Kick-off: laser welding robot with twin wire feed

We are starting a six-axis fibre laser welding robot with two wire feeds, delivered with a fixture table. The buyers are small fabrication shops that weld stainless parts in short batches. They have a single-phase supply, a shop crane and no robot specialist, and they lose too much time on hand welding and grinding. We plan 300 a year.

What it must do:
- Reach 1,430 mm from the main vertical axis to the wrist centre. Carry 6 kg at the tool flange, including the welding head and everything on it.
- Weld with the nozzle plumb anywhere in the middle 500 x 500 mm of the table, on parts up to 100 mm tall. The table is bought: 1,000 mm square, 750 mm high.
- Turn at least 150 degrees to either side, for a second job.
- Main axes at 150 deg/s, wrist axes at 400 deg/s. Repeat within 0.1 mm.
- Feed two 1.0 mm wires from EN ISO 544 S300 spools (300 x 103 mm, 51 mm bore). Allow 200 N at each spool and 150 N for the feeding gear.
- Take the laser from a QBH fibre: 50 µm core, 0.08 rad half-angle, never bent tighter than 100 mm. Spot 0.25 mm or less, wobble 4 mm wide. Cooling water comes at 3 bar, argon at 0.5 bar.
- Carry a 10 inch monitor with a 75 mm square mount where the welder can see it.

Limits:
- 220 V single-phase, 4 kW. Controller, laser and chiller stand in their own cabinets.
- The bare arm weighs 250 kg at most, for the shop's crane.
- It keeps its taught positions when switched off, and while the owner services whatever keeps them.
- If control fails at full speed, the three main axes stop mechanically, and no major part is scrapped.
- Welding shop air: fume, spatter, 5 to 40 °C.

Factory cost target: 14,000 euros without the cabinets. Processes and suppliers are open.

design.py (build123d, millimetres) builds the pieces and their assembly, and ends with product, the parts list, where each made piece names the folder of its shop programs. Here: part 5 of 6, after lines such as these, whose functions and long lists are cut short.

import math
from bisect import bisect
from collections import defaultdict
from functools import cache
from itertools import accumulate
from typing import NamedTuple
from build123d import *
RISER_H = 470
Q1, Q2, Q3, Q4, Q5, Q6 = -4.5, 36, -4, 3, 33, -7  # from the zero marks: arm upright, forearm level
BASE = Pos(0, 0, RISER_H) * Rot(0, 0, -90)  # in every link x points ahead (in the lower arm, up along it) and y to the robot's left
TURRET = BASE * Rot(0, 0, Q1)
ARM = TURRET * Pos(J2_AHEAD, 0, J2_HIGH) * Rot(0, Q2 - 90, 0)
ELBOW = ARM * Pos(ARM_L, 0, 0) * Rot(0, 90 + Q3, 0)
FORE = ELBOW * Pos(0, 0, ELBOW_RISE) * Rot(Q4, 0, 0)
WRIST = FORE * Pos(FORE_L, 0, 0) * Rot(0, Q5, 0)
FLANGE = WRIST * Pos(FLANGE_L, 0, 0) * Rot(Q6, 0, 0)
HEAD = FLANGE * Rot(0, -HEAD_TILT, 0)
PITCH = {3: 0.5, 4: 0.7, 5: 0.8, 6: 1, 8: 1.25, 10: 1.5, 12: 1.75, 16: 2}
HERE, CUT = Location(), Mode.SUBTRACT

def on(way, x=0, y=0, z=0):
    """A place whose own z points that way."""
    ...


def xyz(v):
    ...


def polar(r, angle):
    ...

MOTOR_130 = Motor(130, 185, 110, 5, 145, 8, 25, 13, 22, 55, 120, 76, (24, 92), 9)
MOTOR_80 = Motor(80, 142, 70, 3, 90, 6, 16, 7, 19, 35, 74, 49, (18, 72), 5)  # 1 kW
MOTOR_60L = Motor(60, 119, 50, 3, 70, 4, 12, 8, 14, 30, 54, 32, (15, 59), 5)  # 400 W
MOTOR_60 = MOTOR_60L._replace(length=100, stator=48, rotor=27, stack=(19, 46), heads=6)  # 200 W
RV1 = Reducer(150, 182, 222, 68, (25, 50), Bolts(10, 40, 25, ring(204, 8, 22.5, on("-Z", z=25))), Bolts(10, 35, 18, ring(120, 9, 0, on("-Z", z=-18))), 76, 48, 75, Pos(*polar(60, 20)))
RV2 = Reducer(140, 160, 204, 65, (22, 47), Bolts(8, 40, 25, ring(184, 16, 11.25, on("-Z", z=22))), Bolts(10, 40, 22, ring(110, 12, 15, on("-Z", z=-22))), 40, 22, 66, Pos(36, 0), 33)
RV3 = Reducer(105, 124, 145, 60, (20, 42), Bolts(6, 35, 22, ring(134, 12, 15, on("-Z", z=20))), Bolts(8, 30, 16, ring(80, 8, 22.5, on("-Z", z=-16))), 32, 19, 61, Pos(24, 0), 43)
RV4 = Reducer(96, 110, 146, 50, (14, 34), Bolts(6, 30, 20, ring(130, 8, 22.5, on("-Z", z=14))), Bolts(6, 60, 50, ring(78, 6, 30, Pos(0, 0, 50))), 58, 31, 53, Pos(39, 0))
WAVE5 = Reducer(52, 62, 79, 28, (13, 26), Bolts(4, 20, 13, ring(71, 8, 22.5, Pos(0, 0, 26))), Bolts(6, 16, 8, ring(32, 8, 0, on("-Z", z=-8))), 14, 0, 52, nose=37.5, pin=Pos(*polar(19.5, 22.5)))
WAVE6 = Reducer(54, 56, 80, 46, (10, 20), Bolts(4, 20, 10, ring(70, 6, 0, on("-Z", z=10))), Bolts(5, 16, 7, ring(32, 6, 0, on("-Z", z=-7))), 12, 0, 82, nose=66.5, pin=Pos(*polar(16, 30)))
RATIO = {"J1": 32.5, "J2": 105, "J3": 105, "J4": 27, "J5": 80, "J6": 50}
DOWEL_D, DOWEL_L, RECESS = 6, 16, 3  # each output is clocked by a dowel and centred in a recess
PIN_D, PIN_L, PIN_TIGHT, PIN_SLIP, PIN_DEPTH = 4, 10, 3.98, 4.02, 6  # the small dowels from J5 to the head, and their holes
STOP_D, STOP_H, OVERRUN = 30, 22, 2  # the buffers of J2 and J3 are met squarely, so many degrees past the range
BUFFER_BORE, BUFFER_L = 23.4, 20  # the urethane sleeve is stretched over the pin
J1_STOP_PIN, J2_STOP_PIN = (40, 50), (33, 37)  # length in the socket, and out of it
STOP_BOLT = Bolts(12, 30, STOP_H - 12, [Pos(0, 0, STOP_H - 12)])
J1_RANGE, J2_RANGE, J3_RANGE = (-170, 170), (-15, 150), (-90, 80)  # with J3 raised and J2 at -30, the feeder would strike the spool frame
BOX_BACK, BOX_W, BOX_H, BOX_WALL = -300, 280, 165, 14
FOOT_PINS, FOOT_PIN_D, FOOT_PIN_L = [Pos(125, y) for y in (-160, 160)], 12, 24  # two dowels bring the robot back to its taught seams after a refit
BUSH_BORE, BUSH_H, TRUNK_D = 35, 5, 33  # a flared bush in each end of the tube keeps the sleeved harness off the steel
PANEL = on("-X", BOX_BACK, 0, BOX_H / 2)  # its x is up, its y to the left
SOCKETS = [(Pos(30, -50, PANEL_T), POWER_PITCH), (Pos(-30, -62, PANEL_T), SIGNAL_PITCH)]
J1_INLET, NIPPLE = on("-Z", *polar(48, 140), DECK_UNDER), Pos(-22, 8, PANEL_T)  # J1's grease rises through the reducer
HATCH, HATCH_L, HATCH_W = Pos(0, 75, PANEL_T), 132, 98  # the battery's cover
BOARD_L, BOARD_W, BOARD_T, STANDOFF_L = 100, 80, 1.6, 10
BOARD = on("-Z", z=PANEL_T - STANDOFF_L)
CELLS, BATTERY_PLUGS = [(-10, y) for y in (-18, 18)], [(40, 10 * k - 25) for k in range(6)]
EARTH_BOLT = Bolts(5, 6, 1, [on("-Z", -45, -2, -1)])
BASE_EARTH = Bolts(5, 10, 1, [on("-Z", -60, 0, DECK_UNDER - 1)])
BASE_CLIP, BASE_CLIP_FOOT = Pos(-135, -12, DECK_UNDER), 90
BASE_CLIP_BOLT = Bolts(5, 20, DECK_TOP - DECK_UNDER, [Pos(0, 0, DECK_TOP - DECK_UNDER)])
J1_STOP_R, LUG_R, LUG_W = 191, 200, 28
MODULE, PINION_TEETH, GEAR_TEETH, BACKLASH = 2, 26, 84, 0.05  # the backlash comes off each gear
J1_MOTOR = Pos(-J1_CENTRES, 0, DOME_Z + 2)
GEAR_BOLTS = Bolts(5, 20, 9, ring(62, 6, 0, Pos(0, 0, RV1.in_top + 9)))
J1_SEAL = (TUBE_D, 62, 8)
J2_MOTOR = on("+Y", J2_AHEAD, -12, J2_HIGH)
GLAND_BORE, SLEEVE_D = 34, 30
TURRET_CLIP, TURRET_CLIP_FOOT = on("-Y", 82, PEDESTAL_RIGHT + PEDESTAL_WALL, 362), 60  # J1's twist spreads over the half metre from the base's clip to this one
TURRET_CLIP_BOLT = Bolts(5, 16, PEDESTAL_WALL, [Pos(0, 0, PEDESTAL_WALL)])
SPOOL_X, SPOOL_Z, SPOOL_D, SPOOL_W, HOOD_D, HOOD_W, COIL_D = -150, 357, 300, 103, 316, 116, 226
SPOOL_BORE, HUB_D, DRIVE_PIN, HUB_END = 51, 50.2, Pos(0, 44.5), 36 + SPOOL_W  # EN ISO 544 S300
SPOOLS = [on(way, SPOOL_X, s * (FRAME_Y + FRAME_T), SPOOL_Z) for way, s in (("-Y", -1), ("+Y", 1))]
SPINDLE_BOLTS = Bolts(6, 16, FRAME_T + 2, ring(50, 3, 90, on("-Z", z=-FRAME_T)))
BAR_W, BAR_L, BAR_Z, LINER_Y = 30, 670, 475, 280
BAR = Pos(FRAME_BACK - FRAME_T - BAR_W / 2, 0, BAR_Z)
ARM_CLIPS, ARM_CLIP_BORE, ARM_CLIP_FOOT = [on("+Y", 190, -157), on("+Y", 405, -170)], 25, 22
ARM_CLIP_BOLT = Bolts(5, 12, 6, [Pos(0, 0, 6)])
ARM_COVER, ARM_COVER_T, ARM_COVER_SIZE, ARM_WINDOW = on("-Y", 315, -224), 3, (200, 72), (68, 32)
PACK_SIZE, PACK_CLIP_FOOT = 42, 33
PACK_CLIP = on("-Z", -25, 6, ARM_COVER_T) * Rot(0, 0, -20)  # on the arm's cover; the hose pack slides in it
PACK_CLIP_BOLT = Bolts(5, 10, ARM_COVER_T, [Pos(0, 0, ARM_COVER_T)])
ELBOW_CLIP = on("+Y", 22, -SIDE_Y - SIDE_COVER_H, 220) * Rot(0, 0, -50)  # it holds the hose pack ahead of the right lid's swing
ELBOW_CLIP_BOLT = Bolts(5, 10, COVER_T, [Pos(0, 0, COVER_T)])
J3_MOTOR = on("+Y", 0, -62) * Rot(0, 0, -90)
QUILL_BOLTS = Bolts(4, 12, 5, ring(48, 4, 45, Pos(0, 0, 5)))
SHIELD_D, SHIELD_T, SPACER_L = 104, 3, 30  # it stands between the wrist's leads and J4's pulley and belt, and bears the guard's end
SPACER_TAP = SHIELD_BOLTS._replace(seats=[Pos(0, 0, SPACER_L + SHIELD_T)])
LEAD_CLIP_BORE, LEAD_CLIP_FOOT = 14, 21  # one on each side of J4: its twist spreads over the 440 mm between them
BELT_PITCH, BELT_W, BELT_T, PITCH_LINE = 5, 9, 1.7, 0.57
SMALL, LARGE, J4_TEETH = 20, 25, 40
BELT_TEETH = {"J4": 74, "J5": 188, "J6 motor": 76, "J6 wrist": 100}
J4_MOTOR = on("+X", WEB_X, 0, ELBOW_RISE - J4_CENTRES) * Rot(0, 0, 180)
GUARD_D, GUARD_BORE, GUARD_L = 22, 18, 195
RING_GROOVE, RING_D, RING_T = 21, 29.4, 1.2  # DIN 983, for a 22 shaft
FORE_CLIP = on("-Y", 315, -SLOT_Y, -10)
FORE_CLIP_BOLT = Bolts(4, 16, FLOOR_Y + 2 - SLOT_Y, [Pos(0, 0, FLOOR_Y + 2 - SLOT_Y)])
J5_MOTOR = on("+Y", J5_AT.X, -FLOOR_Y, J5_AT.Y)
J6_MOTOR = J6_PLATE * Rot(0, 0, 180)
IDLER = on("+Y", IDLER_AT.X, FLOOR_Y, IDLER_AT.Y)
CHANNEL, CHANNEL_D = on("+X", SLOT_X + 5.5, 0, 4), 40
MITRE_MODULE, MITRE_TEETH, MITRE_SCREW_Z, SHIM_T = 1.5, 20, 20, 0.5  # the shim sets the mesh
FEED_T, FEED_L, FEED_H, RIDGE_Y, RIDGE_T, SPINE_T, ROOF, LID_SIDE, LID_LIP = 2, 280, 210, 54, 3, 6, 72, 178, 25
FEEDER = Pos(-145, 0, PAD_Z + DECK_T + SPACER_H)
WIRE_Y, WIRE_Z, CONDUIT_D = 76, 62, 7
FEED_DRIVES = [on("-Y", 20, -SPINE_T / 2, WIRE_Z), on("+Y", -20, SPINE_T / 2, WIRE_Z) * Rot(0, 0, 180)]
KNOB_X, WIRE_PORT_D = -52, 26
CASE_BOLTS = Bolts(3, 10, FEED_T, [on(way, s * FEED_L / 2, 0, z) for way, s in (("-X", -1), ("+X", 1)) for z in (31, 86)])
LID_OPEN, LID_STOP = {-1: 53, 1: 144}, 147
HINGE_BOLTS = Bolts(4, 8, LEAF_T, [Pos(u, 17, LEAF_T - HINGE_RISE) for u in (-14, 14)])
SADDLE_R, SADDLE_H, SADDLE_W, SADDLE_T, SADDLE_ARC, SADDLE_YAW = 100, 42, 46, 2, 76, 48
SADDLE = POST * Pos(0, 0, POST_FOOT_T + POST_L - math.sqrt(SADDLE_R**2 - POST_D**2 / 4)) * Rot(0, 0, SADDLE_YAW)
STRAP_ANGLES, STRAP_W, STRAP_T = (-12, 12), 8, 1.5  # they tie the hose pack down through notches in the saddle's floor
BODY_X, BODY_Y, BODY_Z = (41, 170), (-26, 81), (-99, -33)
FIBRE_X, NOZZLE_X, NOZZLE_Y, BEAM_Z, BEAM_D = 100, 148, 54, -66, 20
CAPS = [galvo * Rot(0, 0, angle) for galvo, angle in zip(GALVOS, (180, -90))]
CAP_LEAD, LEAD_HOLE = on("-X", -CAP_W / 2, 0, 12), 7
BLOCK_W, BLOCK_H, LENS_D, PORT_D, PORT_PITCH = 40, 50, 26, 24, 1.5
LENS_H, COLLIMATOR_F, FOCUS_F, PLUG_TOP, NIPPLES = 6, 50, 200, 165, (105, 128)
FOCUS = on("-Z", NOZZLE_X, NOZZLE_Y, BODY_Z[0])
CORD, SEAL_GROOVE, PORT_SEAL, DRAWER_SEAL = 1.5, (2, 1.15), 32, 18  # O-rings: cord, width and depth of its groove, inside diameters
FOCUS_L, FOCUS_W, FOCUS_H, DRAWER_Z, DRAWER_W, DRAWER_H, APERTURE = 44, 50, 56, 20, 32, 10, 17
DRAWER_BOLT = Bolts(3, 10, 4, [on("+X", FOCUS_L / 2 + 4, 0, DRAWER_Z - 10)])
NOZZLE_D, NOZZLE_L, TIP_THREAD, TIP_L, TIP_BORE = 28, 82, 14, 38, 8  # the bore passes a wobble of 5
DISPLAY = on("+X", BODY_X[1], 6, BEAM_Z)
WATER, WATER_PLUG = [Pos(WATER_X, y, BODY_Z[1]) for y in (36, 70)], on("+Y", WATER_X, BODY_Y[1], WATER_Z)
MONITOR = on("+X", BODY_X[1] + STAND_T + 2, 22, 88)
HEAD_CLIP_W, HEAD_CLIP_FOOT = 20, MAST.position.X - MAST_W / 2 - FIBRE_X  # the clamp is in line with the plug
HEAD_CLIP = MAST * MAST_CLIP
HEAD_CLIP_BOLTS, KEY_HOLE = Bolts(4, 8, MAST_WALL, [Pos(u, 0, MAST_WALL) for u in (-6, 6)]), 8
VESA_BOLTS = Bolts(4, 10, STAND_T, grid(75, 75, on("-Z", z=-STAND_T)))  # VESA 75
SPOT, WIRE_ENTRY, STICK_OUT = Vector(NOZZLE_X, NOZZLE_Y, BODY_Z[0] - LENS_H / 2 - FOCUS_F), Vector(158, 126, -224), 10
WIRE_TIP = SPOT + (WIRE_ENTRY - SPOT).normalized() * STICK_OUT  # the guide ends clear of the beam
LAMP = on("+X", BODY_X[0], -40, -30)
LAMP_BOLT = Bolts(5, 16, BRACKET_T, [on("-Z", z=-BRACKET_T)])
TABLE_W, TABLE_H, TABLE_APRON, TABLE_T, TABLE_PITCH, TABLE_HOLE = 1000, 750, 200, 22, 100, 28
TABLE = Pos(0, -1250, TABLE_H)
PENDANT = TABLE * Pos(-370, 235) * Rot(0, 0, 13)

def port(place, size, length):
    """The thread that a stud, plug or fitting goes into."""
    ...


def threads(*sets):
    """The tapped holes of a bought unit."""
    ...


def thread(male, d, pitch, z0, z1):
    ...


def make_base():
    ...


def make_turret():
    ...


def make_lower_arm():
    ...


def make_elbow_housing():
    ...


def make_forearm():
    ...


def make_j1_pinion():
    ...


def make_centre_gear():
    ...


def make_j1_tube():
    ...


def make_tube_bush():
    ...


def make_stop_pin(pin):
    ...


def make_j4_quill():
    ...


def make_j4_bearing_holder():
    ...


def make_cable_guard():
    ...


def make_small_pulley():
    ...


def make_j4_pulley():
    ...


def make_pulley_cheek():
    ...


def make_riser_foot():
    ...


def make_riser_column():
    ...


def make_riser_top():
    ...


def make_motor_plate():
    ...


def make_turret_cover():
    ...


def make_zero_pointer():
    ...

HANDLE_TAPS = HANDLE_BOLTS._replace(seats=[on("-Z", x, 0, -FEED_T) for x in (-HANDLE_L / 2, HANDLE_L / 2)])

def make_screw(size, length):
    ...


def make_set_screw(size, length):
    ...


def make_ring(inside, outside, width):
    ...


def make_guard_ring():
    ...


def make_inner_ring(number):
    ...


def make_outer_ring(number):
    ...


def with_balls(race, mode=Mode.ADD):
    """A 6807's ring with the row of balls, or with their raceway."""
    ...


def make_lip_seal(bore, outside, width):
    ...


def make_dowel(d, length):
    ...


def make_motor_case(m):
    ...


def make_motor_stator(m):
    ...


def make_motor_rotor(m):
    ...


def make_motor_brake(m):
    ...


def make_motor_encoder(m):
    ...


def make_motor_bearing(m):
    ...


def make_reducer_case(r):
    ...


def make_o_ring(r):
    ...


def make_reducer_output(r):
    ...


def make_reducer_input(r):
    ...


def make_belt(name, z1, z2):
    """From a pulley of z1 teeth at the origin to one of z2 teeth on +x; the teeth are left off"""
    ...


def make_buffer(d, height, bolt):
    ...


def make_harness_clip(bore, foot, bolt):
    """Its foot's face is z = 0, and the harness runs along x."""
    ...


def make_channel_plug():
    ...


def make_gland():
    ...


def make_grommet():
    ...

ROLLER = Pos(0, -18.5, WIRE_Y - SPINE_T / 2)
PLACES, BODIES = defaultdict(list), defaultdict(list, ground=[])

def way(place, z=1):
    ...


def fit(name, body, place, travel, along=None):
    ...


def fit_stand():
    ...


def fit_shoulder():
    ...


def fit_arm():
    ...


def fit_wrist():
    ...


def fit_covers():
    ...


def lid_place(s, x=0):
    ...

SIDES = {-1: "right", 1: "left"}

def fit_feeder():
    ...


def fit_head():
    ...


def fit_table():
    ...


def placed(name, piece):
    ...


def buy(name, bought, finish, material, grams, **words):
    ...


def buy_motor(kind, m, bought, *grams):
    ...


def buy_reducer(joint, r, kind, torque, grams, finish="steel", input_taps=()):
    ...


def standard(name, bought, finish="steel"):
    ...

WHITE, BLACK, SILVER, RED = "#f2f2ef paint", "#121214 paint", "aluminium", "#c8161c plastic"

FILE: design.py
def drive_pieces():
    return {
        **buy_motor("Main motor", MOTOR_130, "AC servo motor 130 frame, 2 kW 220 V 9.55 N m 2000 rpm (4000 at most), shaft seal, 24 V brake of 14 N m, 23-bit absolute encoder", 2400, 4200, 2800, 1200, 120, 100),
        **buy_motor("Elbow motor", MOTOR_80, "AC servo motor 80 frame, 1 kW 220 V 3.18 N m 3000 rpm (6000 at most), shaft seal, 24 V brake of 3.8 N m, 23-bit absolute encoder", 720, 1200, 1000, 370, 50, 60),
        **buy_motor("Roll motor", MOTOR_60L, "AC servo motor 60 frame, 400 W 220 V 1.27 N m 3000 rpm (6000 at most), 24 V brake of 1.5 N m, 23-bit absolute encoder", 470, 420, 265, 170, 25, 25),
        **buy_motor("Wrist motor", MOTOR_60, "AC servo motor 60 frame, 200 W 220 V 0.64 N m 3000 rpm (6000 at most), 24 V brake of 1.5 N m, 23-bit absolute encoder", 400, 345, 225, 140, 20, 25),
        **buy_reducer("J1", RV1, "hollow cycloidal", 490, (6100, 6800, 1500), input_taps=[GEAR_BOLTS]),
        **buy_reducer("J2", RV2, "cycloidal", 784, (3900, 6200, 500), WHITE),
        **buy_reducer("J3", RV3, "cycloidal", 245, (1700, 2900, 310), WHITE),
        **buy_reducer("J4", RV4, "sealed hollow cycloidal", 98, (1790, 1750, 715), input_taps=[QUILL_BOLTS.at(Pos(0, 0, RV4.in_top))]),
        **buy_reducer("J5", WAVE5, "high-torque strain wave", 29, (360, 285, 130)),
        **buy_reducer("J6", WAVE6, "strain wave", 16, (340, 370, 100)),
        **{name: piece for belt_name, teeth in BELT_TEETH.items() for name, piece in buy(f"{belt_name} belt", f"timing belt HTD {teeth * BELT_PITCH}-5M-{BELT_W}", "black rubber", "rubber", round(teeth / 6)).items()},
        **buy("Mitre gear", "hardened mitre gear, module 1.5, 20 teeth, 12 bore", "steel", "steel", 35, threads=threads(port(on("+X", 12.5, 0, MITRE_SCREW_Z), 4, 5.4))),
        **{f"Bearing {number} {race}": {"bought": f"BEARING {number}"} for number in (6800, 6802) for race in ("inner", "outer")},
        **buy("Bearing 6807 inner", "ball bearing 6807-2RS, 35 x 47 x 7", "steel", "steel", 12),
        **buy("Bearing 6807 outer", "ball bearing 6807-2RS, 35 x 47 x 7", "steel", "steel", 17),
        **buy("J1 lip seal", "shaft seal 45 x 62 x 8", "black rubber", "rubber NBR", 18),
        **buy("J6 lip seal", "shaft seal 96 x 112 x 7", "black rubber", "rubber NBR", 28),
        **buy("Cross shaft seal", "shaft seal 15 x 24 x 5", "black rubber", "rubber NBR", 2),
        **buy("Shim", f"shim ring DIN 988 12 x 18 x {SHIM_T}", "steel", "steel", 0.6),
        **buy("Key", "parallel key DIN 6885 A 5 x 5 x 16", "steel", "steel", 3),
        **buy("Stop buffer", f"urethane sleeve {BUFFER_BORE} x {STOP_D} x {BUFFER_L}, 90 Shore A", "black rubber", "rubber PU", 6),
        **buy("Short buffer", f"urethane-covered steel collar {STOP_D} x {STOP_H}, counterbored for M12", "black rubber", "steel", 55),
        **buy("Channel plug", f"blanking plug {CHANNEL_D}", "light grey rubber", "rubber", 12),
        **buy("Grease nipple", "bulkhead grease nipple M8 for 6 mm line", "zinc steel", "steel", 14, threads=thread(True, 8, 1.25, 0, -12)),
        **buy("Base clip", f"rubber-lined pipe clip {TRUNK_D} on a stem of {BASE_CLIP_FOOT}, M5", "zinc steel", "steel", 65, threads=threads(BASE_CLIP_BOLT)),
        **buy("Turret clip", f"rubber-lined pipe clip {TRUNK_D} on a stem of {TURRET_CLIP_FOOT}, M5", "zinc steel", "steel", 48, threads=threads(TURRET_CLIP_BOLT)),
        **buy("Lead clip", f"rubber-lined pipe clip {LEAD_CLIP_BORE} with boss, M4", "zinc steel", "steel", 14, threads=threads(FORE_CLIP_BOLT)),
        **buy("Shield spacer", f"hexagon spacer M4 x {SPACER_L}, male and female", "nickel", "brass", 10, threads=thread(True, 4, PITCH[4], 0, -8) + threads(SPACER_TAP)),
        **buy("Arm clip", "rubber-lined pipe clip 25 with boss, M5", "zinc steel", "steel", 20, threads=threads(ARM_CLIP_BOLT)),
        **buy("Guard ring", f"retaining clip DIN 983 {GUARD_D} x {RING_T}", "blackened steel", "spring steel", 2, flexible=True),
        **buy("Harness gland", "flanged cable gland for a 30 mm sleeve", "black plastic", "PA6", 35),
        **buy("Grommet", "grommet 28 x 34", "black rubber", "rubber", 8),
        **buy("Harness socket", "Han 24B bulkhead housing, 250 V, earthed frame with male modules: three of 3 x 40 A, two of 12 x 10 A", "grey paint", "aluminium", 300),
        **buy("Encoder socket", "Han 10B bulkhead housing with female insert 42 DD, 42 x 10 A", "grey paint", "aluminium", 160),
        **buy("Earth lug", "ring terminal M5, 4 mm2", "tin", "copper", 0.7),
    }

def fastener_pieces():
    screws = {name: {"bought": "ISO4762 " + name.split()[1], "finish": "blackened steel"} for name in PLACES if name.startswith("Screw M")}
    return screws | {name: {"bought": "ISO4026 " + name.split()[2], "finish": "blackened steel"} for name in PLACES if name.startswith("Set screw")} | {
        **standard("Shoulder bolt", f"ISO4762 M8x{RV2.case_bolts.length}", WHITE),
        **standard("Grease plug", "ISO4026 M10x10"),
        **standard("Washer M6", "ISO7089 M6"),
        **standard("Window stud", "STUD M3x10"),
        **standard("Lock nut M3", "ISO10511 M3"),
        **standard("Dowel", f"ISO2338 {DOWEL_D}x{DOWEL_L}"),
        **standard("Foot dowel", f"ISO2338 {FOOT_PIN_D}x{FOOT_PIN_L}"),
        **standard("Small dowel", f"ISO2338 {PIN_D}x{PIN_L}"),
        **standard("Port seal", f"ORING {PORT_SEAL}x{CORD}", "black rubber"),
        **standard("Hinge screw", f"ISO4762 M4x{HINGE_BOLTS.length}"),
        **standard(f"Screw M8x{MOTOR_130.screw_l}", f"ISO4762 M8x{MOTOR_130.screw_l}", "zinc steel"),
        **standard("Case screw", f"ISO4762 M3x{CASE_BOLTS.length}"),
        **buy("Thumb screw", f"slotted thumb screw M3 x {DRAWER_BOLT.length}", "stainless steel", "stainless steel", 3, threads=thread(True, 3, PITCH[3], 0, -DRAWER_BOLT.length)),
        **standard("Idler screw", "ISO7380 M4x8"),
        **buy("Idler washer", "washer ISO 7093 M4", "zinc steel", "steel", 1),
        **standard("Standoff", f"STANDOFF M3x{STANDOFF_L}"),
        **standard("Clinch nut M4", "CLINCH M4"),
        **standard("Clinch nut M5", "CLINCH M5"),
        **standard("Nut M8", "ISO4032 M8", "brass"),
    }


def process_pieces():
    holder, drive, hinge = "spool holder with friction brake, for 300 mm spools", "two-roll wire drive, 24 V 50 W gear motor", "torque hinge 44 mm, 2.5 N m, with stop"
    monitor, display, fibre = "10 inch video monitor 12 V 8 W", "status display and wobble driver 15 V 3 A", "QBH fibre connector, 50 um core, 2 kW, cooled"
    drawer = f"protective window D18 in its drawer, with two O-rings {DRAWER_SEAL} x {CORD}"
    port_thread = thread(True, PORT_D, PORT_PITCH, 0, -10)
    return {
        **buy("Spool spindle", holder, "black plastic", "steel", 380, threads=threads(SPINDLE_BOLTS._replace(length=17))),
        **buy("Spool hub", holder, "black plastic", "PA6", 220, threads=thread(True, 40, 3, 18 + SPOOL_W, HUB_END)),
        **buy("Spool nut", holder, "black plastic", "PA6", 50, threads=thread(False, 40, 3, 18 + SPOOL_W, HUB_END + 4)),
        **buy("Spool hood", "dust hood for 300 mm spools", "smoke clear", "PC", 650),
        **buy("Wire spool", "spool S300 of 1.0 mm stainless welding wire, 5 kg", "stainless steel", "stainless steel", 5700),
        **buy("Liner fitting", "wire liner fitting M8", "brass", "brass", 25, threads=thread(True, 8, 1.25, 0, -10)),
        **buy("Lead grommet", "grommet 4 x 7", "black rubber", "rubber", 0.3),
        **buy("Conduit clip", f"twin hose clip {CONDUIT_D} mm", "white plastic", "PA6", 4),
        **buy("Pack clip", f"plastic-lined pipe clip {PACK_SIZE + 4} with boss, M5", "black plastic", "steel", 35, threads=threads(PACK_CLIP_BOLT)),
        **buy("Elbow clip", f"rubber-lined pipe clip {PACK_SIZE} with boss, M5", "black plastic", "steel", 35, threads=threads(ELBOW_CLIP_BOLT)),
        **buy("Head clip", f"rubber-lined pipe clamp {PACK_SIZE}, foot with two M4", "black anodised aluminium", "aluminium", 24, threads=threads(HEAD_CLIP_BOLTS)),
        **buy("Pack strap", f"hook and loop strap {STRAP_W} x 200", "black fabric", "PA6", 2, flexible=True),
        **buy("Feed drive", drive, "black plastic", "aluminium", 1900, threads=[{"male": True, "d": 8, "pitch": 1.25, "from": [KNOB_X, 50, ROLLER.position.Z], "to": [KNOB_X, 62, ROLLER.position.Z]}]),
        **buy("Feed roller", drive, "steel", "steel", 110),
        **buy("Feed knob", drive, RED, "PA6", 20, threads=thread(False, 8, 1.25, 0, 12)),
        **buy("Hinge leaf", hinge, "stainless steel", "stainless steel", 35),
        **buy("Hinge knuckle", hinge, "stainless steel", "stainless steel", 30),
        **buy("Lid handle", "bow handle, 96 mm centres", "stainless steel", "aluminium", 28, threads=threads(HANDLE_TAPS)),
        **buy("Galvo X", "galvanometer scanner 22 mm with first mirror, 15 V", "black plastic", "steel", 70),
        **buy("Galvo Y", "galvanometer scanner 22 mm with second mirror, 15 V", "black plastic", "steel", 75),
        **buy("Collimator lens", f"collimating lens F{COLLIMATOR_F} in a 26 mm cell, 1080 nm", "clear", "glass", 7),
        **buy("Focus lens", f"focusing lens F{FOCUS_F} in a 26 mm cell, 1080 nm", "clear", "glass", 7),
        **buy("Fold mirror", "dichroic mirror in its cell, 45 degrees, 1080 nm", "black anodised aluminium", "aluminium", 22),
        **buy("Cover glass drawer", drawer, SILVER, "aluminium", 45),
        **buy("Drawer seal", drawer, "black rubber", "rubber FKM", 0.2),
        **buy("Hose fitting", "push-in fitting M5 for 6 mm hose", "nickel", "brass", 6, threads=thread(True, 5, 0.8, 0, -5)),
        **buy("Head display", display, SILVER, "aluminium", 70),
        **buy("Head display glass", display, "#06222e plastic", "glass", 2),
        **buy("Fibre socket", fibre, SILVER, "aluminium", 190, threads=port_thread),
        **buy("Fibre plug", fibre, "copper", "copper", 260),
        **buy("Camera", "seam camera with lens, 12 V 2 W", "black anodised aluminium", "aluminium", 190, threads=port_thread),
        **buy("Wire guide", "adjustable twin wire guide with contact tube", "stainless steel", "stainless steel", 150),
        **buy("Monitor", monitor, "black plastic", "ABS", 720, threads=threads(VESA_BOLTS)),
        **buy("Monitor screen", monitor, "#27324e plastic", "glass", 70),
        **buy("Lamp", "gooseneck lamp, blue LED 12 V 3 W", "chrome", "steel", 260, threads=threads(LAMP_BOLT.at(LAMP))),
    }


def table_pieces():
    pendant, dark = "teach pendant with emergency stop, 24 V 8 W", "blackened steel"
    clamps = {"Long clamp": "screw clamp, system 28, long spindle", "Short clamp": "screw clamp, system 28, short spindle", "Spare clamp": "clamp spindle with pad, system 28"}
    return {
        **buy("Table", "welding table 1000 x 1000, system 28", "#38251f paint", "steel", 330000),
        **buy("Pendant", pendant, "black plastic", "ABS", 900),
        **buy("Pendant face", pendant, "#6c6c70 plastic", "ABS", 350),
        **buy("Pendant screen", pendant, "#3c3c42 plastic", "glass", 55),
        **buy("Stop button", pendant, RED, "PA6", 25),
        **buy("Pendant knob", pendant, "#f0500f plastic", "ABS", 15),
        **{name: piece for clamp, bought in clamps.items() for name, piece in (buy(clamp, bought, dark, "steel", 900) | buy(f"{clamp} grip", bought, RED, "PP", 90)).items()},
        **buy("Tall pin", "locking pin 28, tall knob", dark, "steel", 230),
        **buy("Short pin", "locking pin 28", dark, "steel", 290),
        **buy("Clamp socket", "screw clamp's socket, system 28", dark, "steel", 600),
        **buy("Scriber", "scriber 125", "steel", "steel", 55),
        **buy("Strip sample", "welded strip 185 x 14", dark, "steel", 60, prop=True),
        **buy("Plate sample", "welded plate 90 x 50", dark, "steel", 280, prop=True),
        **buy("Stop block", "stop block 76 x 52 x 70", dark, "steel", 1300),
        **buy("Workpiece", "workpiece in its nest", dark, "steel", 4800, prop=True),
        **buy("Pipe sample", "welded pipe 48 x 6", "steel", "steel", 450, prop=True),
        **buy("Wide pipe sample", "welded pipe 56 x 6", "steel", "steel", 600, prop=True),
        **buy("Flange sample", "welded pipe fitting", "steel", "steel", 1650, prop=True),
    }


# ================================================================ joins and motion
def all_of(*names):
    return [f"{name}-{k + 1}" for name in names for k in range(len(PLACES[name]))]


def joins():
    pairs = {
        "weld": [("Riser column-1", "Riser foot-1"), ("Riser top-1", "Riser column-1"), ("Feeder spine-1", "Feeder case-1"), ("Feeder ridge-1", "Feeder case-1"), ("Feeder ridge-1", "Feeder spine-1"),
                 ("Clamp mast-1", "Monitor stand-1"), ("Post-1", "Post foot-1"), ("Saddle floor-1", "Post-1"), *[(cheek, "Saddle floor-1") for cheek in all_of("Saddle cheek")]],
        "press": [("J1 lip seal-1", "Turret-1"), ("J6 lip seal-1", "Wrist housing-1"), ("Cross shaft seal-1", "Trunnion-1"), ("Grommet-1", "Turret cover-1"), ("Cable guard-1", "Forearm-1"), ("Channel plug-1", "Forearm-1"),
                  *[(pin, "Riser top-1") for pin in all_of("Foot dowel")], *[(bush, "J1 cable tube-1") for bush in all_of("Tube bush")], ("J1 stop pin-1", "Base-1"),
                  *[(pin, "Turret-1") for pin in all_of("J2 stop pin")], *zip(all_of("Stop buffer"), all_of("J1 stop pin", "J2 stop pin")),
                  *zip(all_of("Key"), ("J4 quill-1", "Cross shaft-1")), ("Clinch nut M5-1", "Connector plate-1"), *[(s, "Battery cover-1") for s in all_of("Standoff")], *[(plug, "Head body-1") for plug in all_of("Beam stop")],
                  *zip(all_of("Dowel"), ("Base-1", "Lower arm-1", "Lower arm-1", "Forearm-1")), *zip(all_of("Pulley cheek"), ("Small pulley-1", "Small pulley-2", "J5 pulley-1", "Small pulley-3")),
                  *zip(all_of("Small dowel"), ["Wrist housing-1", "Tool flange-1"] + 3 * ["Head adapter-1"] + 2 * ["Head body-1"] + ["Focus block-1"]),
                  *zip(all_of("Clinch nut M4"), 12 * ["Connector plate-1"] + 8 * ["Feeder ridge-1"] + 4 * ["Feeder lid-1"] + 4 * ["Feeder lid-2"]), *zip(all_of("Lead grommet"), ("Feeder case-1", "Feeder case-1", "Galvo cap-1", "Galvo cap-2")),
                  *zip(all_of("Window stud"), 4 * ["Feeder lid-1"] + 4 * ["Feeder lid-2"]), *[(clamp.replace("-", " grip-"), clamp) for clamp in all_of("Long clamp", "Short clamp", "Spare clamp")],
                  *zip(all_of("Bearing 6807 inner"), ("J4 quill-1", "Trunnion-1")),
                  *[(ring_copy, holder) for name, holder in (("6802 inner", "Cross shaft-1"), ("6800 outer", "Idler pulley-1")) for ring_copy in all_of(f"Bearing {name}")]],
        "tie": [(strap, "Saddle floor-1") for strap in all_of("Pack strap")],
        # The water passage's plug and the two draw bolts are set in thread locker. So are the set screws and the screws of
        # reducers and motors, and the flanges round the grease rooms lie in liquid gasket, but these are not listed
        "glue": [("Set screw M6x6-1", "Head body-1"), ("Screw M6x40-1", "Main motor rotor-2"), ("Screw M6x50-1", "Elbow motor rotor-1")],
        "rests": [(thing, "Table-1") for thing in all_of("Pendant", "Workpiece", "Stop block", "Long clamp", "Short clamp", "Spare clamp", "Tall pin", "Short pin", "Pipe sample", "Wide pipe sample", "Flange sample",
                                                      "Clamp socket", "Scriber", "Strip sample", "Plate sample")],
    }
    return [[a, b, how] for how, group_of in pairs.items() for a, b in group_of]


def hinge(name, parent, place, body=None, **words):
    """A joint about the place's z."""
    return {"name": name, "type": "hinge", "on": parent, "moves": body or name, "at": xyz(place.position), "axis": xyz(way(place)), **words}


# Rated torque is the lesser of the reducer's rating and motor x ratio x efficiency (0.8 cycloidal, 0.7 strain wave).
# The ranges are the bare arm's. In this cell the controller's work-area limits keep the arm off the table and the head off the forearm, and
#   with the hose pack on, they hold J5 to +-100, and both J6 and J4 + J6 to +-180: the pack keeps 130 mm of slack, and twists under 150 degrees a metre;
#   with the wire conduits on, which are 1.2 m long, they hold J4 above -60, and both J6 and J4 + J6 to +-120.
AXES = {  # link before, link after, place, angle as drawn, range from the zero mark, degrees a second, rated and peak N m
    "J1": ("ground", "turret", TURRET, Q1, J1_RANGE, 175, 490, 1200),
    "J2": ("turret", "arm", ARM * on("+Y"), Q2, J2_RANGE, 175, 780, 1900),
    "J3": ("arm", "elbow", ELBOW * on("+Y"), Q3, J3_RANGE, 210, 245, 610),
    "J4": ("elbow", "forearm", FORE * on("+X"), Q4, (-150, 150), 450, 50, 140),
    "J5": ("forearm", "wrist", WRIST * on("+Y"), Q5, (-120, 120), 450, 25, 56),
    "J6": ("wrist", "flange", FLANGE * on("+X"), Q6, (-360, 360), 630, 16, 34),
}
MOTORS = {"J1": ("Main motor", 1), "J2": ("Main motor", 2), "J3": ("Elbow motor", 1), "J4": ("Roll motor", 1), "J5": ("Wrist motor", 1), "J6": ("Wrist motor", 2)}


def joints():
    axes = [hinge(name, before, place, after, range=[end - angle for end in ends]) for name, (before, after, place, angle, ends, *_) in AXES.items()]
    shafts = [("J1 input", "turret", TURRET), ("J1 rotor", "turret", TURRET * J1_MOTOR), ("J2 rotor", "turret", TURRET * J2_MOTOR), ("J3 rotor", "elbow", ELBOW * J3_MOTOR),
              ("J4 input", "elbow", FORE * on("+X")), ("J4 rotor", "elbow", ELBOW * J4_MOTOR), ("J5 input", "forearm", WRIST * on("+Y")), ("J5 rotor", "forearm", FORE * J5_MOTOR),
              ("J6 input", "wrist", WRIST * on("+X")), ("cross shaft", "wrist", WRIST * on("+Y")), ("idler", "forearm", FORE * IDLER), ("J6 rotor", "forearm", FORE * J6_MOTOR)]
    feed = []
    for k, ((s, side), drive, spool) in enumerate(zip(SIDES.items(), FEED_DRIVES, SPOOLS), 1):
        feed += [hinge(f"{side} roller", "elbow", ELBOW * FEEDER * drive * ROLLER), hinge(f"{side} spool", "turret", TURRET * spool, holds_by=[f"Spool hub-{k}", f"Spool spindle-{k}"]),
                 hinge(f"{side} lid", "elbow", lid_place(s) * on("+X"), range=[-LID_OPEN[s], LID_STOP - LID_OPEN[s]], holds_by=[f"Hinge knuckle-{2 * k}", f"Hinge leaf-{2 * k}"])]
    return axes + [hinge(*shaft) for shaft in shafts] + feed


def stops():
    """The buffers of J1, J2 and J3 are met only on an overrun."""
    lug = 180 - math.degrees(math.asin((LUG_W + STOP_D) / 2 / J1_STOP_R))
    arm = [*[("J1", s * lug - Q1, ["Turret-1", "Stop buffer-1"]) for s in (-1, 1)],
           ("J2", J2_RANGE[0] - OVERRUN - Q2, ["Lower arm-1", "Stop buffer-2"]), ("J2", J2_RANGE[1] + OVERRUN - Q2, ["Lower arm-1", "Stop buffer-3"]),
           *[("J3", end + s * OVERRUN - Q3, ["Elbow housing-1", "Short buffer-1"]) for s, end in zip((-1, 1), J3_RANGE)]]
    lids = [(f"{side} lid", at, pair) for k, (s, side) in enumerate(SIDES.items(), 1)
            for at, pair in ((-LID_OPEN[s], [f"Feeder lid-{k}", "Feeder case-1"]), (LID_STOP - LID_OPEN[s], [f"Hinge knuckle-{2 * k}", f"Hinge leaf-{2 * k}"]))]
    return [{"joint": joint, "at": at, "between": pair} for joint, at, pair in arm + lids]


def couples():
    inputs = {"J1": ("J1 input", 1), "J2": ("J2 rotor", 1), "J3": ("J3 rotor", -1), "J4": ("J4 input", -1), "J5": ("J5 input", -1), "J6": ("J6 input", -1)}
    units = [{"follows": body, "drive": j, "ratio": sign * RATIO[j], "between": [f"{j} reducer input-1", f"{j} reducer output-1"], "unit": True} for j, (body, sign) in inputs.items()]
    return units + [
        {"follows": "J1 rotor", "drive": "J1 input", "ratio": -GEAR_TEETH / PINION_TEETH, "between": ["J1 pinion-1", "Centre gear-1"]},
        {"follows": "J4 rotor", "drive": "J4 input", "between": ["Small pulley-1", "J4 pulley-1"], "belt": "J4 belt-1"},
        {"follows": "J5 rotor", "drive": "J5 input", "between": ["Large pulley-1", "J5 pulley-1"], "belt": "J5 belt-1"},
        {"follows": "cross shaft", "drive": "J6 input", "ratio": -1, "between": ["Mitre gear-2", "Mitre gear-1"]},
        {"follows": "idler", "drive": "cross shaft", "between": ["Idler pulley-1", "Small pulley-2"], "belt": "J6 wrist belt-1"},  # J5 turns this belt too, which the controller makes up for
        {"follows": "J6 rotor", "drive": "idler", "between": ["Small pulley-3", "Idler pulley-1"], "belt": "J6 motor belt-1"},
    ]


def drives():
    arm = [{"joint": j, "by": [f"{kind} stator-{k}", f"{kind} rotor-{k}"], "speed": AXES[j][5], "rated": AXES[j][6], "peak": AXES[j][7], "brake": True} for j, (kind, k) in MOTORS.items()]
    arm[-1]["with"] = "J5"
    return arm + [{"joint": f"{side} roller", "by": [f"Feed drive-{k}", f"Feed roller-{k}"], "rated": 3, "peak": 7, "speed": 380} for k, side in enumerate(SIDES.values(), 1)]


def pose(*angles):
    return dict(zip(AXES, angles))


# ================================================================ cables, hoses and wire liners
FRAMES = {"ground": BASE, "turret": TURRET, "arm": ARM, "elbow": ELBOW, "forearm": FORE, "flange": HEAD}


def via(body, *points, frame=None):
    """Part of a way, in a link's frame. A point's last three of six numbers say which way it runs there."""
    frame = frame or FRAMES[body]
    return [(body, (frame * Pos(*p[:3])).position, ((frame * Pos(*p[3:])).position - frame.position).normalized() if p[3:] else None) for p in points]


def headed(route):
    """Gives each point without a direction that of the circle through it and its neighbours."""
    spots = [p for _, p, _ in route]
    return [(body, p, heading or ((p - a) / (p - a).length**2 + (b - p) / (b - p).length**2).normalized()) for (body, p, heading), a, b in zip(route, spots[:1] + spots, spots[1:] + spots[-1:])]


def strand(route, u, v):
    """One lead of a bundle: it lies u and v off the way, without twist."""
    side, lead = Vector(1, 0, 0), []
    for body, p, heading in headed(route):
        side = (side - heading * side.dot(heading)).normalized()
        lead.append((body, p + side * u + heading.cross(side) * v, heading))
    return lead


def cable(d, finish, route):
    return {"d": d, "finish": finish, "through": [[body, xyz(p), xyz(heading)] for body, p, heading in headed(route)]}


def plugged(body, place, m, k, side):
    """The end of a lead in a motor's socket, coming from that side of it."""
    return via(body, (side * m.socket, 0, 0, -side, 0, 0), frame=FRAMES[body] * place * m.plug(k))


SOCKET_X = BOX_BACK + 12
INSERTS = [(PANEL * place).position for place, _ in SOCKETS]  # power, encoders
TRUNK = [  # each stretch ends at a clip, a gland, a window, or where a pair of motors' leads leave it
    via("ground", (*(BASE_CLIP * Pos(0, 0, -BASE_CLIP_FOOT)).position, 1, 0, 0), (-62, -7, 42, 1, 0.1, 0), (-18, -2, 60), (0, 0, 104, 0, 0, 1), (0, 0, 200))
    + via("turret", (0, 0, 280, 0, 0, 1), (0, 0, 312, 0, 0, 1), (14.5, -2, 347.5, 1, -0.1, 1), (50, -6, 362, 1, -0.1, 0), (*(TURRET_CLIP * Pos(0, 0, -TURRET_CLIP_FOOT)).position, 1, 0, 0)),
    via("turret", (111.5, -8, 349.5, 1, 0, -1), (123, -13, 321), (108, -21, 294), (78, -30, 289), (46, -47, 304), (35, -78, 312, 0, -1, 0)),
    via("turret", (35, -112, 312, 0, -1, 0), (42, -166, 322), (70, -204, 372), (128, -216, 448), (186, -214, 516)) + via("arm", (125, -188, 0)),
    via("arm", *[(*(clip * Pos(0, 0, -ARM_CLIP_FOOT)).position, 1, 0, 0) for clip in ARM_CLIPS]),
    via("arm", (466, -200, 2), (516, -246, 26)) + via("elbow", (-58, -276, 0), (-46, -272, 70), (-10, -232, 122), (8, -182, 134, 0, 1, 0)),
    via("elbow", (8, -140, 134, 0, 1, 0)),
    via("elbow", (14, -108, 140), (22, -84, 166), (8, -72, 195), (-20, -69, 200, -1, 0, 0), (-57, -68, 200, -1, 0, 0), (-73.3, -61.3, 200), (-80, -45, 200, 0, 1, 0), (-80, -24, 200, 0, 1, 0),
        (-73, -7, 200), (-56, 0, 200, 1, 0, 0), (60, 0, 200)) + via("forearm", (150, 0, 0, 1, 0, 0), (*(FORE_CLIP * Pos(0, 0, -LEAD_CLIP_FOOT)).position, 1, 0, 0)),
]
LEADS = {  # stretches of the trunk, the motor, and for its power and its encoder lead: diameter, place in the trunk, the way on, the socket's side
    "J1": (1, "turret", J1_MOTOR, MOTOR_130, (9, (8, 8), [(121, 11, 353), (127, 17, 324), (100, 21, 293), (59, 27, 296), (36, 48, 318), (17, 88, 342), (-20, 100, 377)], 1),
           (5, (-9, 9), [(113, 14, 347), (110, 22, 334), (92, 24, 318), (50, 22, 323), (34, 34, 326), (40, 97, 347), (-10, 71, 403)], 1)),
    "J2": (1, "turret", J2_MOTOR, MOTOR_130, (9, (8, -8), [(115, 7, 337), (118, 10, 303), (90, 14, 280), (54, 20, 289), (37, 38, 321), (53, 92, 350), (87, 109, 385)], -1),
           (5, (-9, -9), [(126, 30, 330), (126, 31, 323), (84, 27, 299), (57, 31, 320), (48, 51, 330), (54, 105, 340), (86, 148, 405)], -1)),
    "J3": (6, "elbow", J3_MOTOR, MOTOR_80, (7, (8.6, 0), [(-5, -111, 155), (-12, -106, 204), (42, -118, 231), (59, -96, 172), (36, -76, 138), (42, -47, 105), (52, -29, 63), (52, -2, 48)], 1),
           (5, (0, -8.6), [(1, -106, 158), (18, -111, 199), (46, -107, 202), (58, -87, 168), (48, -67, 136), (52, -42, 102), (62, -36, 58), (62, 5, 42), (47, 38, 38)], 1)),
    "J4": (6, "elbow", J4_MOTOR, MOTOR_60L, (5.5, (0, 8.6), [(26, -70, 146), (46, 0, 142)], -1), (5, (-8.6, 0), [(34, -70, 156), (56, -10, 152), (72, 20, 131)], -1)),
    "J5": (7, "forearm", J5_MOTOR, MOTOR_60, (5.5, (2.8, 2.8), [(352, -22, -19), (366, -15, -16), (372, 17, -11), (337, 38, -14), (244, 35, -27), (216, 28, -4), (218, 16, 14)], -1),
           (5, (-2.8, 2.8), [(340, -21, -10), (374, -14, -12), (376, 29, -12), (340, 37, -22), (237, 43, -23), (212, 41, -10), (211, 35, 19)], -1)),
    "J6": (7, "forearm", J6_MOTOR, MOTOR_60, (5.5, (2.8, -2.8), [(343, -26, -8), (357, -15, -4), (359, 8, -3), (341, 26, -3), (289, 34, -4), (279, 10, 7), (293, -6, 14)], 1),
           (5, (-2.8, -2.8), [(340, -22, -4), (355, -10, -10), (361, 9, -11), (343, 32, -9), (288, 30, -10), (266, 2, 4), (286, -30, 19)], 1)),
}  # the leads of J3, J5 and J6 have a spare turn, so that these motors can be plugged in outside


def harness():
    leads, trunk, board = [], sum(TRUNK, []), BASE * PANEL * HATCH * BOARD
    power, signal = INSERTS
    ends = [0, *accumulate(map(len, TRUNK))]
    for n, (stretches, body, place, m, *pair) in enumerate(LEADS.values()):
        for k, (d, offset, onward, side) in enumerate(pair):
            route = via("ground", (SOCKET_X, INSERTS[k].Y + (14, 10)[k] * (n - 2.5), INSERTS[k].Z, 1, 0, 0)) + strand(trunk, *offset)[:ends[stretches]] + via(body, *onward) + plugged(body, place, m, k, side)
            leads.append(cable(d, ("orange rubber", "green rubber")[k] if stretches > 1 else RUBBER, route))
        slack = via("ground", (-225, 60, 112 - 3 * n), (-205 - 3 * n, 10, 36), (SOCKET_X, signal.Y + 10 * (n - 2.5), signal.Z - 10, -1, 0, 0))  # the battery's cover comes off with its leads on
        leads.append(cable(2, "red plastic", via("ground", (*BATTERY_PLUGS[n], BOARD_T + 7, 0, 0, 1), frame=board) + slack))
    sleeves = [cable(SLEEVE_D, CLOTH, headed(trunk)[ends[k]:ends[k + 1]]) for k in (2, 4)] + [cable(ARM_CLIP_BORE, CLOTH, headed(trunk)[ends[3] - 1:ends[4] + 1])]
    sleeves.append(cable(TRUNK_D, CLOTH, TRUNK[0]))
    earth_pin = lambda y, way_x: via("ground", (SOCKET_X, power.Y + y, power.Z - 11, way_x, 0, 0))
    to_plate = via("ground", (0, 6, -0.5, 0, 1, 0.8), frame=BASE * PANEL * EARTH_BOLT.seats[0]) + via("ground", (SOCKET_X + 16, -22, 56), (SOCKET_X + 18, -20, 84)) + earth_pin(34, -1)
    to_base = via("ground", (-6, 0, -0.5, -1, 0, 0.5), frame=BASE * BASE_EARTH.seats[0]) + via("ground", (-112, 18, 104), (-200, 8, 96)) + earth_pin(40, -1)
    to_arm = earth_pin(46, 1) + strand(trunk, -6.2, 6.2)[:ends[3]] + via("arm", (140, -176, 6), (122, -156, 14), (72, -146, 24), (46, -138, 22), (34, -123, 19, -0.6, 1, -0.2))
    grease = via("ground", (0, 0, -24, 0, 0, -1), frame=BASE * PANEL * NIPPLE) + via("ground", (-200, 24, 52), (-90, 34, 52), (*J1_INLET.position - Vector(0, 0, 20), 0, 0, 1))
    return leads + sleeves + [cable(3, "#9fc020 plastic", wire) for wire in (to_plate, to_base, to_arm)] + [cable(6, "white plastic", grease)]


RUBBER, CLOTH = "black rubber", "black fabric"
# The pack's bends keep to the fibre's 100 mm. It slides through the arm's clip, and is fast in the elbow's clip, on the saddle and in the head's clamp.
# From the saddle to the head it hangs 1,240 mm long, and the wrist's furthest place asks for 1,110.
HOSE_PACK = (via("ground", (-250, -900, 21 - RISER_H, 1, 0.7, 0), (0, -640, -390), (113, -503, -107), (141, -406, 113)) + via("turret", (185, -346, 342), (215, -298, 517))
             + via("arm", (0, 0, -PACK_CLIP_FOOT, 1, 0, 0), frame=ARM * ARM_COVER * PACK_CLIP) + via("arm", (386, -236, 76), (455, -170, 124), (530, -126, 137))
             + via("elbow", (-120, -131, 67), (-78, -166, 139)) + via("elbow", (0, 0, -PACK_CLIP_FOOT, 1, 0, 0), frame=ELBOW * ELBOW_CLIP) + via("elbow", (59, -191, 286), (58, -189, 386), (31, -146, 470), (30, -91, 521))
             + via("elbow", *[(x, 0, z, z, 0, -x) for x, z in (polar(SADDLE_R + SADDLE_T + PACK_SIZE / 2, 90 + a) for a in (36, 12, -12, -36))], frame=ELBOW * SADDLE)
             + via("elbow", (174, 122, 489), (156, 179, 411), (132, 225, 326), (141, 256, 267)) + via("forearm", (177, 285, 6), (234, 305, -16), (327, 306, -2), (405, 272, 51), (468, 223, 110))
             + via("flange", (-40, 179, 329), (10, 138, 348), (53, 86, 346), (84, 35, 314))
             + via("flange", *[(s * HEAD_CLIP_W / 2, 0, -HEAD_CLIP_FOOT, -1, 0, 0) for s in (1, -1)], frame=HEAD * HEAD_CLIP))
FEEDER_LEAVES = 11  # the feeder's leads leave the pack before its eleventh point


def hose_pack():
    plug, driver = BODY_Z[1] + BLOCK_H, lambda z, way_y=1: (BODY_X[1] + 6, DISPLAY.position.Y - 23, z, 0, way_y, 0)
    to_head = [
        (9, "yellow plastic", (0, 0), [(FIBRE_X, 0, plug + PLUG_TOP, 0, 0, -1)]),  # fibre
        (6, "blue plastic", (0, -9), [(86, 4, 191, -1, 0, -1), (72, 4, 185, -1, 0, 0), (58, 3, 179, -1, -0.1, -1), (52.2, 2, 165, 0, -0.05, -1), (58, 1, 151, 1, -0.1, -1), (72, 0, 145, 1, 0, 0), (FIBRE_X - 24, 0, plug + NIPPLES[1], 1, 0, 0)]),  # water in, to the fibre's plug
        (6, "red plastic", (9, 0), [(103, 22, 176), (112, 62, 100), (*WATER[1].position + Vector(0, 0, 20), 0, 0, -1)]),  # water out
        (6, RUBBER, (-9, 0), [(96, -23, 175), (80, -62, 110), (96, -58, 10), (132, -58, -90), (146, -36, -136), (NOZZLE_X, 9, -134, 0, 1, 0)]),  # argon
        (4, RUBBER, (-9, -9), [(82, -24, 178), (44, -83, 62), (32, -112, 0), (60, -104, -44), (124, -76, -36), (168, -44, -44), driver(-48)]),  # wobble command
        (4, RUBBER, (-9, 9), [(108, -26, 176), (104, -50, 90), (140, -44, -10), (168, -38, -50), driver(-57)]),  # the driver's supply
        (4, RUBBER, (0, 9), [(116, -14, 178), (86, -94, 111), (74, -156, 68), (94, -148, 24), (128, -100, 10), (MONITOR.position.X, -60, 30, 1, 0.3, 0.2)]),  # monitor
        (3, RUBBER, (-4, -15), [(76, -16, 180), (60, -52, 90), (48, -46, 10), (48, -40, -22, 0, 0, -1)]),  # lamp
        (3, RUBBER, (9, 9), [(120, 26, 182), (144, 50, 160), (NOZZLE_X, NOZZLE_Y, 129, 0, 0, -1)]),  # camera
    ]
    lines = [cable(d, finish, strand(HOSE_PACK, *offset) + via("flange", *onward)) for d, finish, offset, onward in to_head]
    for s, drive, offset in zip(SIDES, FEED_DRIVES, ((-15, 0), (15, 0))):
        end = (FEEDER * drive * Pos(55 * s if s < 0 else 78, 70, 34)).position
        loop = [(-190, -176 + 8 * s, 40), (-262, -196 + 20 * s, 120), (-330, -150 + 20 * s, 250), (-366, -50 + 30 * s, 400), (-296, 40 * s, 465, 1, 0, 0), (-278, 40 * s, 465, 1, 0, 0), (end.X, end.Y, end.Z, 1, 0, 0)]
        lines.append(cable(4, RUBBER, strand(HOSE_PACK, *offset)[:FEEDER_LEAVES - 1] + via("elbow", *loop)))
    for cap, z, bend in zip(CAPS, (-66, -78), ((162, -39, -66), (164, -43, -94))):  # from the driver to each galvo
        lines.append(cable(4, RUBBER, via("flange", driver(z, -1), bend) + via("flange", *[(0, 0, depth, 0, 0, -1) for depth in (4, -11)], frame=HEAD * cap * CAP_LEAD)))
    video = via("flange", (NOZZLE_X, NOZZLE_Y + 15, 110, 0, 1, 0), (154, 98, 96), (MONITOR.position.X, 100, 60, 1, 0, -0.3))
    water = via("flange", (FIBRE_X - 24, 0, plug + NIPPLES[0], -1, 0, 0), (52, 9, 112), (56, 34, 69), (*WATER[0].position + Vector(0, 0, 20), 0, 0, -1))  # on from the plug to the body
    return lines + [cable(PACK_SIZE, CLOTH, HOSE_PACK), cable(3, RUBBER, video), cable(6, "blue plastic", water)]


# The conduits are held at the feeder and at the wire guide only; their three clips hang on them and tie the two together.
CONDUIT = via("forearm", (344, 72.5, 179.8), (362, 79, 180), (382, 86, 180.2), (535, 134, 178)) + via("flange", (93, 174, 192), (152, 189, 105), (188, 190, -7), (190, 178, -84), (176, 155, -175), (*WIRE_ENTRY, *(WIRE_TIP - WIRE_ENTRY)))
CONDUIT_START, CLIPPED = via("elbow", (242, 36, 378, 1, 0.3, 0)), (2, 5, 8)

def wire_ways():
    """Each wire leaves its coil at a tangent, and runs through liner, guide tube, drive and conduit to the spot.
    The liners bow out behind the arm, long enough for the whole of J2 and J3."""
    ways, box, inlet = [], FEEDER.position, Vector(BAR.position.X - SPOOL_X, BAR_Z - BAR_W / 2 - 26 - SPOOL_Z)
    off_coil = (inlet.normalized() * COIL_D / 2).rotate(Axis.Z, math.degrees(math.acos(COIL_D / 2 / inlet.length)))
    for s, onward, rise in ((-1, [(135, -40, 382)], [("turret", (-370, -272, 630), (-505, -228, 800), (-600, -152, 1000)), ("elbow", (-1060, -62, -330), (-990, -16, -50), (-720, -22, 210))]),
                            (1, [(160, 74, 384)], [("turret", (-378, 240, 630), (-540, 134, 785), (-630, 56, 1025)), ("elbow", (-1075, 14, -280), (-970, 30, 0), (-710, 44, 240))])):
        y, z, reach, drive = s * WIRE_Y, box.Z + WIRE_Z, FEED_L / 2 + 26, FEED_DRIVES[s > 0].position.X
        along = lambda *xs: via("elbow", *[(box.X + x, y, z, 1, 0, 0) for x in xs])
        liner = via("turret", (BAR.position.X, s * LINER_Y, BAR_Z + BAR_W / 2 + 26, 0, 0, 1)) + [p for body, *points in rise for p in via(body, *points)] + along(-reach, *[drive - 62] * (s < 0))
        conduit = along(*[drive + 62] * (s > 0), reach) + via("elbow", *onward) + strand(CONDUIT_START + CONDUIT, 5 * s, 0)[1:]
        run = inlet - off_coil
        wire = via("turret", (SPOOL_X + off_coil.X, s * LINER_Y, SPOOL_Z + off_coil.Y, run.X, 0, run.Y), (SPOOL_X + inlet.X, s * LINER_Y, SPOOL_Z + inlet.Y, -0.3, 0, 1))
        tube = along(10 - FEED_L / 2, drive - 62) if s > 0 else along(drive + 62, FEED_L / 2 - 10)
        end = via("flange", *[(*p + Vector(0.5 * s, 0, 0), *(SPOT - WIRE_TIP)) for p in (WIRE_TIP, SPOT)])
        ways += [cable(4, "grey plastic", liner), cable(CONDUIT_D, "black plastic", conduit), cable(4, "brass", tube), *[cable(1, "stainless steel", bare) for bare in (wire, end)]]
    return ways


def fit_clips():
    centre, beside = headed(CONDUIT_START + CONDUIT), strand(CONDUIT_START + CONDUIT, 1, 0)
    places = [(centre[k][0], Plane(centre[k][1], x_dir=beside[k][1] - centre[k][1], z_dir=centre[k][2]).location) for k in CLIPPED]
    return [step for body, place in places for step in fit("Conduit clip", body, place, 15)]


def pendant_cable():
    ground = via("ground", (-215, 60, 20, -1, 0, 0), frame=PENDANT) + via("ground", (-660, 222, -50), (-690, 270, -220), (-700, 420, -620), (-820, 640, 5 - TABLE_H, -0.6, 1, 0), frame=TABLE)
    return [cable(10, "#8a1c14 plastic", ground)]


def flows():
    """Cooling water through the head's body, and argon from its fitting out of the nozzle."""
    inlet, outlet = (xyz((HEAD * port_place * Pos(0, 0, -9)).position) for port_place in WATER)
    gas, tip = HEAD * FOCUS * on("+Y", 0, FOCUS_W / 2 + 17, 35), HEAD * FOCUS * Pos(0, 0, FOCUS_H + NOZZLE_L + TIP_L - 3)
    return [{"of": "water", "bar": 3, "in": inlet, "out": outlet, "bore": 2.5}, {"of": "argon", "bar": 0.5, "in": xyz(gas.position), "out": xyz(tip.position), "bore": 2.5}]


def cables():
    return harness() + hose_pack() + wire_ways() + pendant_cable()


if __name__ == "__main__":
    order = fit_stand() + fit_shoulder() + fit_arm() + fit_wrist() + fit_covers() + fit_feeder() + fit_head() + fit_clips() + fit_table()
    assembly = Compound(children=[
        *placed("Riser foot", make_riser_foot()),  # Riser foot
        *placed("Riser column", make_riser_column()),  # Riser column
        *placed("Riser top", make_riser_top()),  # Riser top
        *placed("Foot dowel", make_dowel(FOOT_PIN_D, FOOT_PIN_L)),  # Foot dowel
        *placed("J1 reducer case", make_reducer_case(RV1)),  # J1 reducer case
        *placed("J1 reducer output", make_reducer_output(RV1)),  # J1 reducer output
        *placed("J1 reducer input", make_reducer_input(RV1)),  # J1 reducer input
        *placed("J1 O-ring", make_o_ring(RV1)),  # J1 O-ring
        *placed("Centre gear", make_centre_gear()),  # Centre gear
        *placed("Turret", make_turret()),  # Turret
        *placed("J1 lip seal", make_lip_seal(*J1_SEAL)),  # J1 lip seal
        *placed("Base", make_base()),  # Base
        *placed("Dowel", make_dowel(DOWEL_D, DOWEL_L)),  # Dowel
        *placed("Small dowel", make_dowel(PIN_D, PIN_L)),  # Small dowel
        *placed("Earth lug", make_ring(5.3, 12, 1)),  # Earth lug
        *placed("Base clip", make_harness_clip(TRUNK_D, BASE_CLIP_FOOT, BASE_CLIP_BOLT)),  # Base clip
        *placed("Turret clip", make_harness_clip(TRUNK_D, TURRET_CLIP_FOOT, TURRET_CLIP_BOLT)),  # Turret clip
        *placed("J1 stop pin", make_stop_pin(J1_STOP_PIN)),  # J1 stop pin
        *placed("J2 stop pin", make_stop_pin(J2_STOP_PIN)),  # J2 stop pin
        *placed("Stop buffer", make_ring(BUFFER_BORE, STOP_D, BUFFER_L)),  # Stop buffer
        *placed("Short buffer", make_buffer(STOP_D, STOP_H, STOP_BOLT)),  # Short buffer
        *placed("J1 cable tube", make_j1_tube()),  # J1 cable tube
        *placed("Tube bush", make_tube_bush()),  # Tube bush
        *placed("Grease plug", make_set_screw(10, 10)),  # Grease plug
        *placed("Main motor case", make_motor_case(MOTOR_130)),  # Main motor case
        *placed("Main motor stator", make_motor_stator(MOTOR_130)),  # Main motor stator
        *placed("Main motor brake", make_motor_brake(MOTOR_130)),  # Main motor brake
        *placed("Main motor encoder", make_motor_encoder(MOTOR_130)),  # Main motor encoder
        *placed("Main motor bearing", make_motor_bearing(MOTOR_130)),  # Main motor bearing
        *placed("Main motor rotor", make_motor_rotor(MOTOR_130)),  # Main motor rotor
        *placed("J1 pinion", make_j1_pinion()),  # J1 pinion
        *placed("Set screw M6x8", make_set_screw(6, 8)),  # Set screw M6x8
        *placed("J2 reducer case", make_reducer_case(RV2)),  # J2 reducer case
        *placed("J2 reducer output", make_reducer_output(RV2)),  # J2 reducer output
        *placed("J2 reducer input", make_reducer_input(RV2)),  # J2 reducer input
        *placed("J2 O-ring", make_o_ring(RV2)),  # J2 O-ring
        *placed("Shoulder bolt", make_screw(8, RV2.case_bolts.length)),  # Shoulder bolt
        *placed("Zero pointer", make_zero_pointer()),  # Zero pointer
        *placed("Harness gland", make_gland()),  # Harness gland
        *placed("Turret cover", make_turret_cover()),  # Turret cover
        *placed("Grommet", make_grommet()),  # Grommet
        *placed("Lower arm", make_lower_arm()),  # Lower arm
        *placed("Arm clip", make_harness_clip(ARM_CLIP_BORE, ARM_CLIP_FOOT, ARM_CLIP_BOLT)),  # Arm clip
        *placed("Elbow housing", make_elbow_housing()),  # Elbow housing
        *placed("J3 reducer case", make_reducer_case(RV3)),  # J3 reducer case
        *placed("J3 reducer output", make_reducer_output(RV3)),  # J3 reducer output
        *placed("J3 reducer input", make_reducer_input(RV3)),  # J3 reducer input
        *placed("J3 O-ring", make_o_ring(RV3)),  # J3 O-ring
        *placed("Elbow motor case", make_motor_case(MOTOR_80)),  # Elbow motor case
        *placed("Elbow motor stator", make_motor_stator(MOTOR_80)),  # Elbow motor stator
        *placed("Elbow motor brake", make_motor_brake(MOTOR_80)),  # Elbow motor brake
        *placed("Elbow motor encoder", make_motor_encoder(MOTOR_80)),  # Elbow motor encoder
        *placed("Elbow motor bearing", make_motor_bearing(MOTOR_80)),  # Elbow motor bearing
        *placed("Elbow motor rotor", make_motor_rotor(MOTOR_80)),  # Elbow motor rotor
        *placed("J4 reducer case", make_reducer_case(RV4)),  # J4 reducer case
        *placed("J4 reducer output", make_reducer_output(RV4)),  # J4 reducer output
        *placed("J4 reducer input", make_reducer_input(RV4)),  # J4 reducer input
        *placed("J4 O-ring", make_o_ring(RV4)),  # J4 O-ring
        *placed("J4 quill", make_j4_quill()),  # J4 quill
        *placed("Cable guard", make_cable_guard()),  # Cable guard
        *placed("Guard ring", make_guard_ring()),  # Guard ring
        *placed("Forearm", make_forearm()),  # Forearm
        *placed("Channel plug", make_channel_plug()),  # Channel plug
        *placed("Bearing 6807 inner", with_balls(make_inner_ring(6807))),  # Bearing 6807 inner
        *placed("Bearing 6807 outer", with_balls(make_outer_ring(6807), CUT)),  # Bearing 6807 outer
        *placed("J4 bearing holder", make_j4_bearing_holder()),  # J4 bearing holder
        *placed("Roll motor case", make_motor_case(MOTOR_60L)),  # Roll motor case
        *placed("Roll motor stator", make_motor_stator(MOTOR_60L)),  # Roll motor stator
        *placed("Roll motor brake", make_motor_brake(MOTOR_60L)),  # Roll motor brake
        *placed("Roll motor encoder", make_motor_encoder(MOTOR_60L)),  # Roll motor encoder
        *placed("Roll motor bearing", make_motor_bearing(MOTOR_60L)),  # Roll motor bearing
        *placed("Roll motor rotor", make_motor_rotor(MOTOR_60L)),  # Roll motor rotor
        *placed("Motor plate", make_motor_plate()),  # Motor plate
        *placed("Small pulley", make_small_pulley()),  # Small pulley
        *placed("Set screw M4x5", make_set_screw(4, 5)),  # Set screw M4x5
        *placed("Pulley cheek", make_pulley_cheek()),  # Pulley cheek
        *placed("J4 pulley", make_j4_pulley()),  # J4 pulley
        *placed("J4 belt", make_belt("J4", SMALL, J4_TEETH)),  # J4 belt
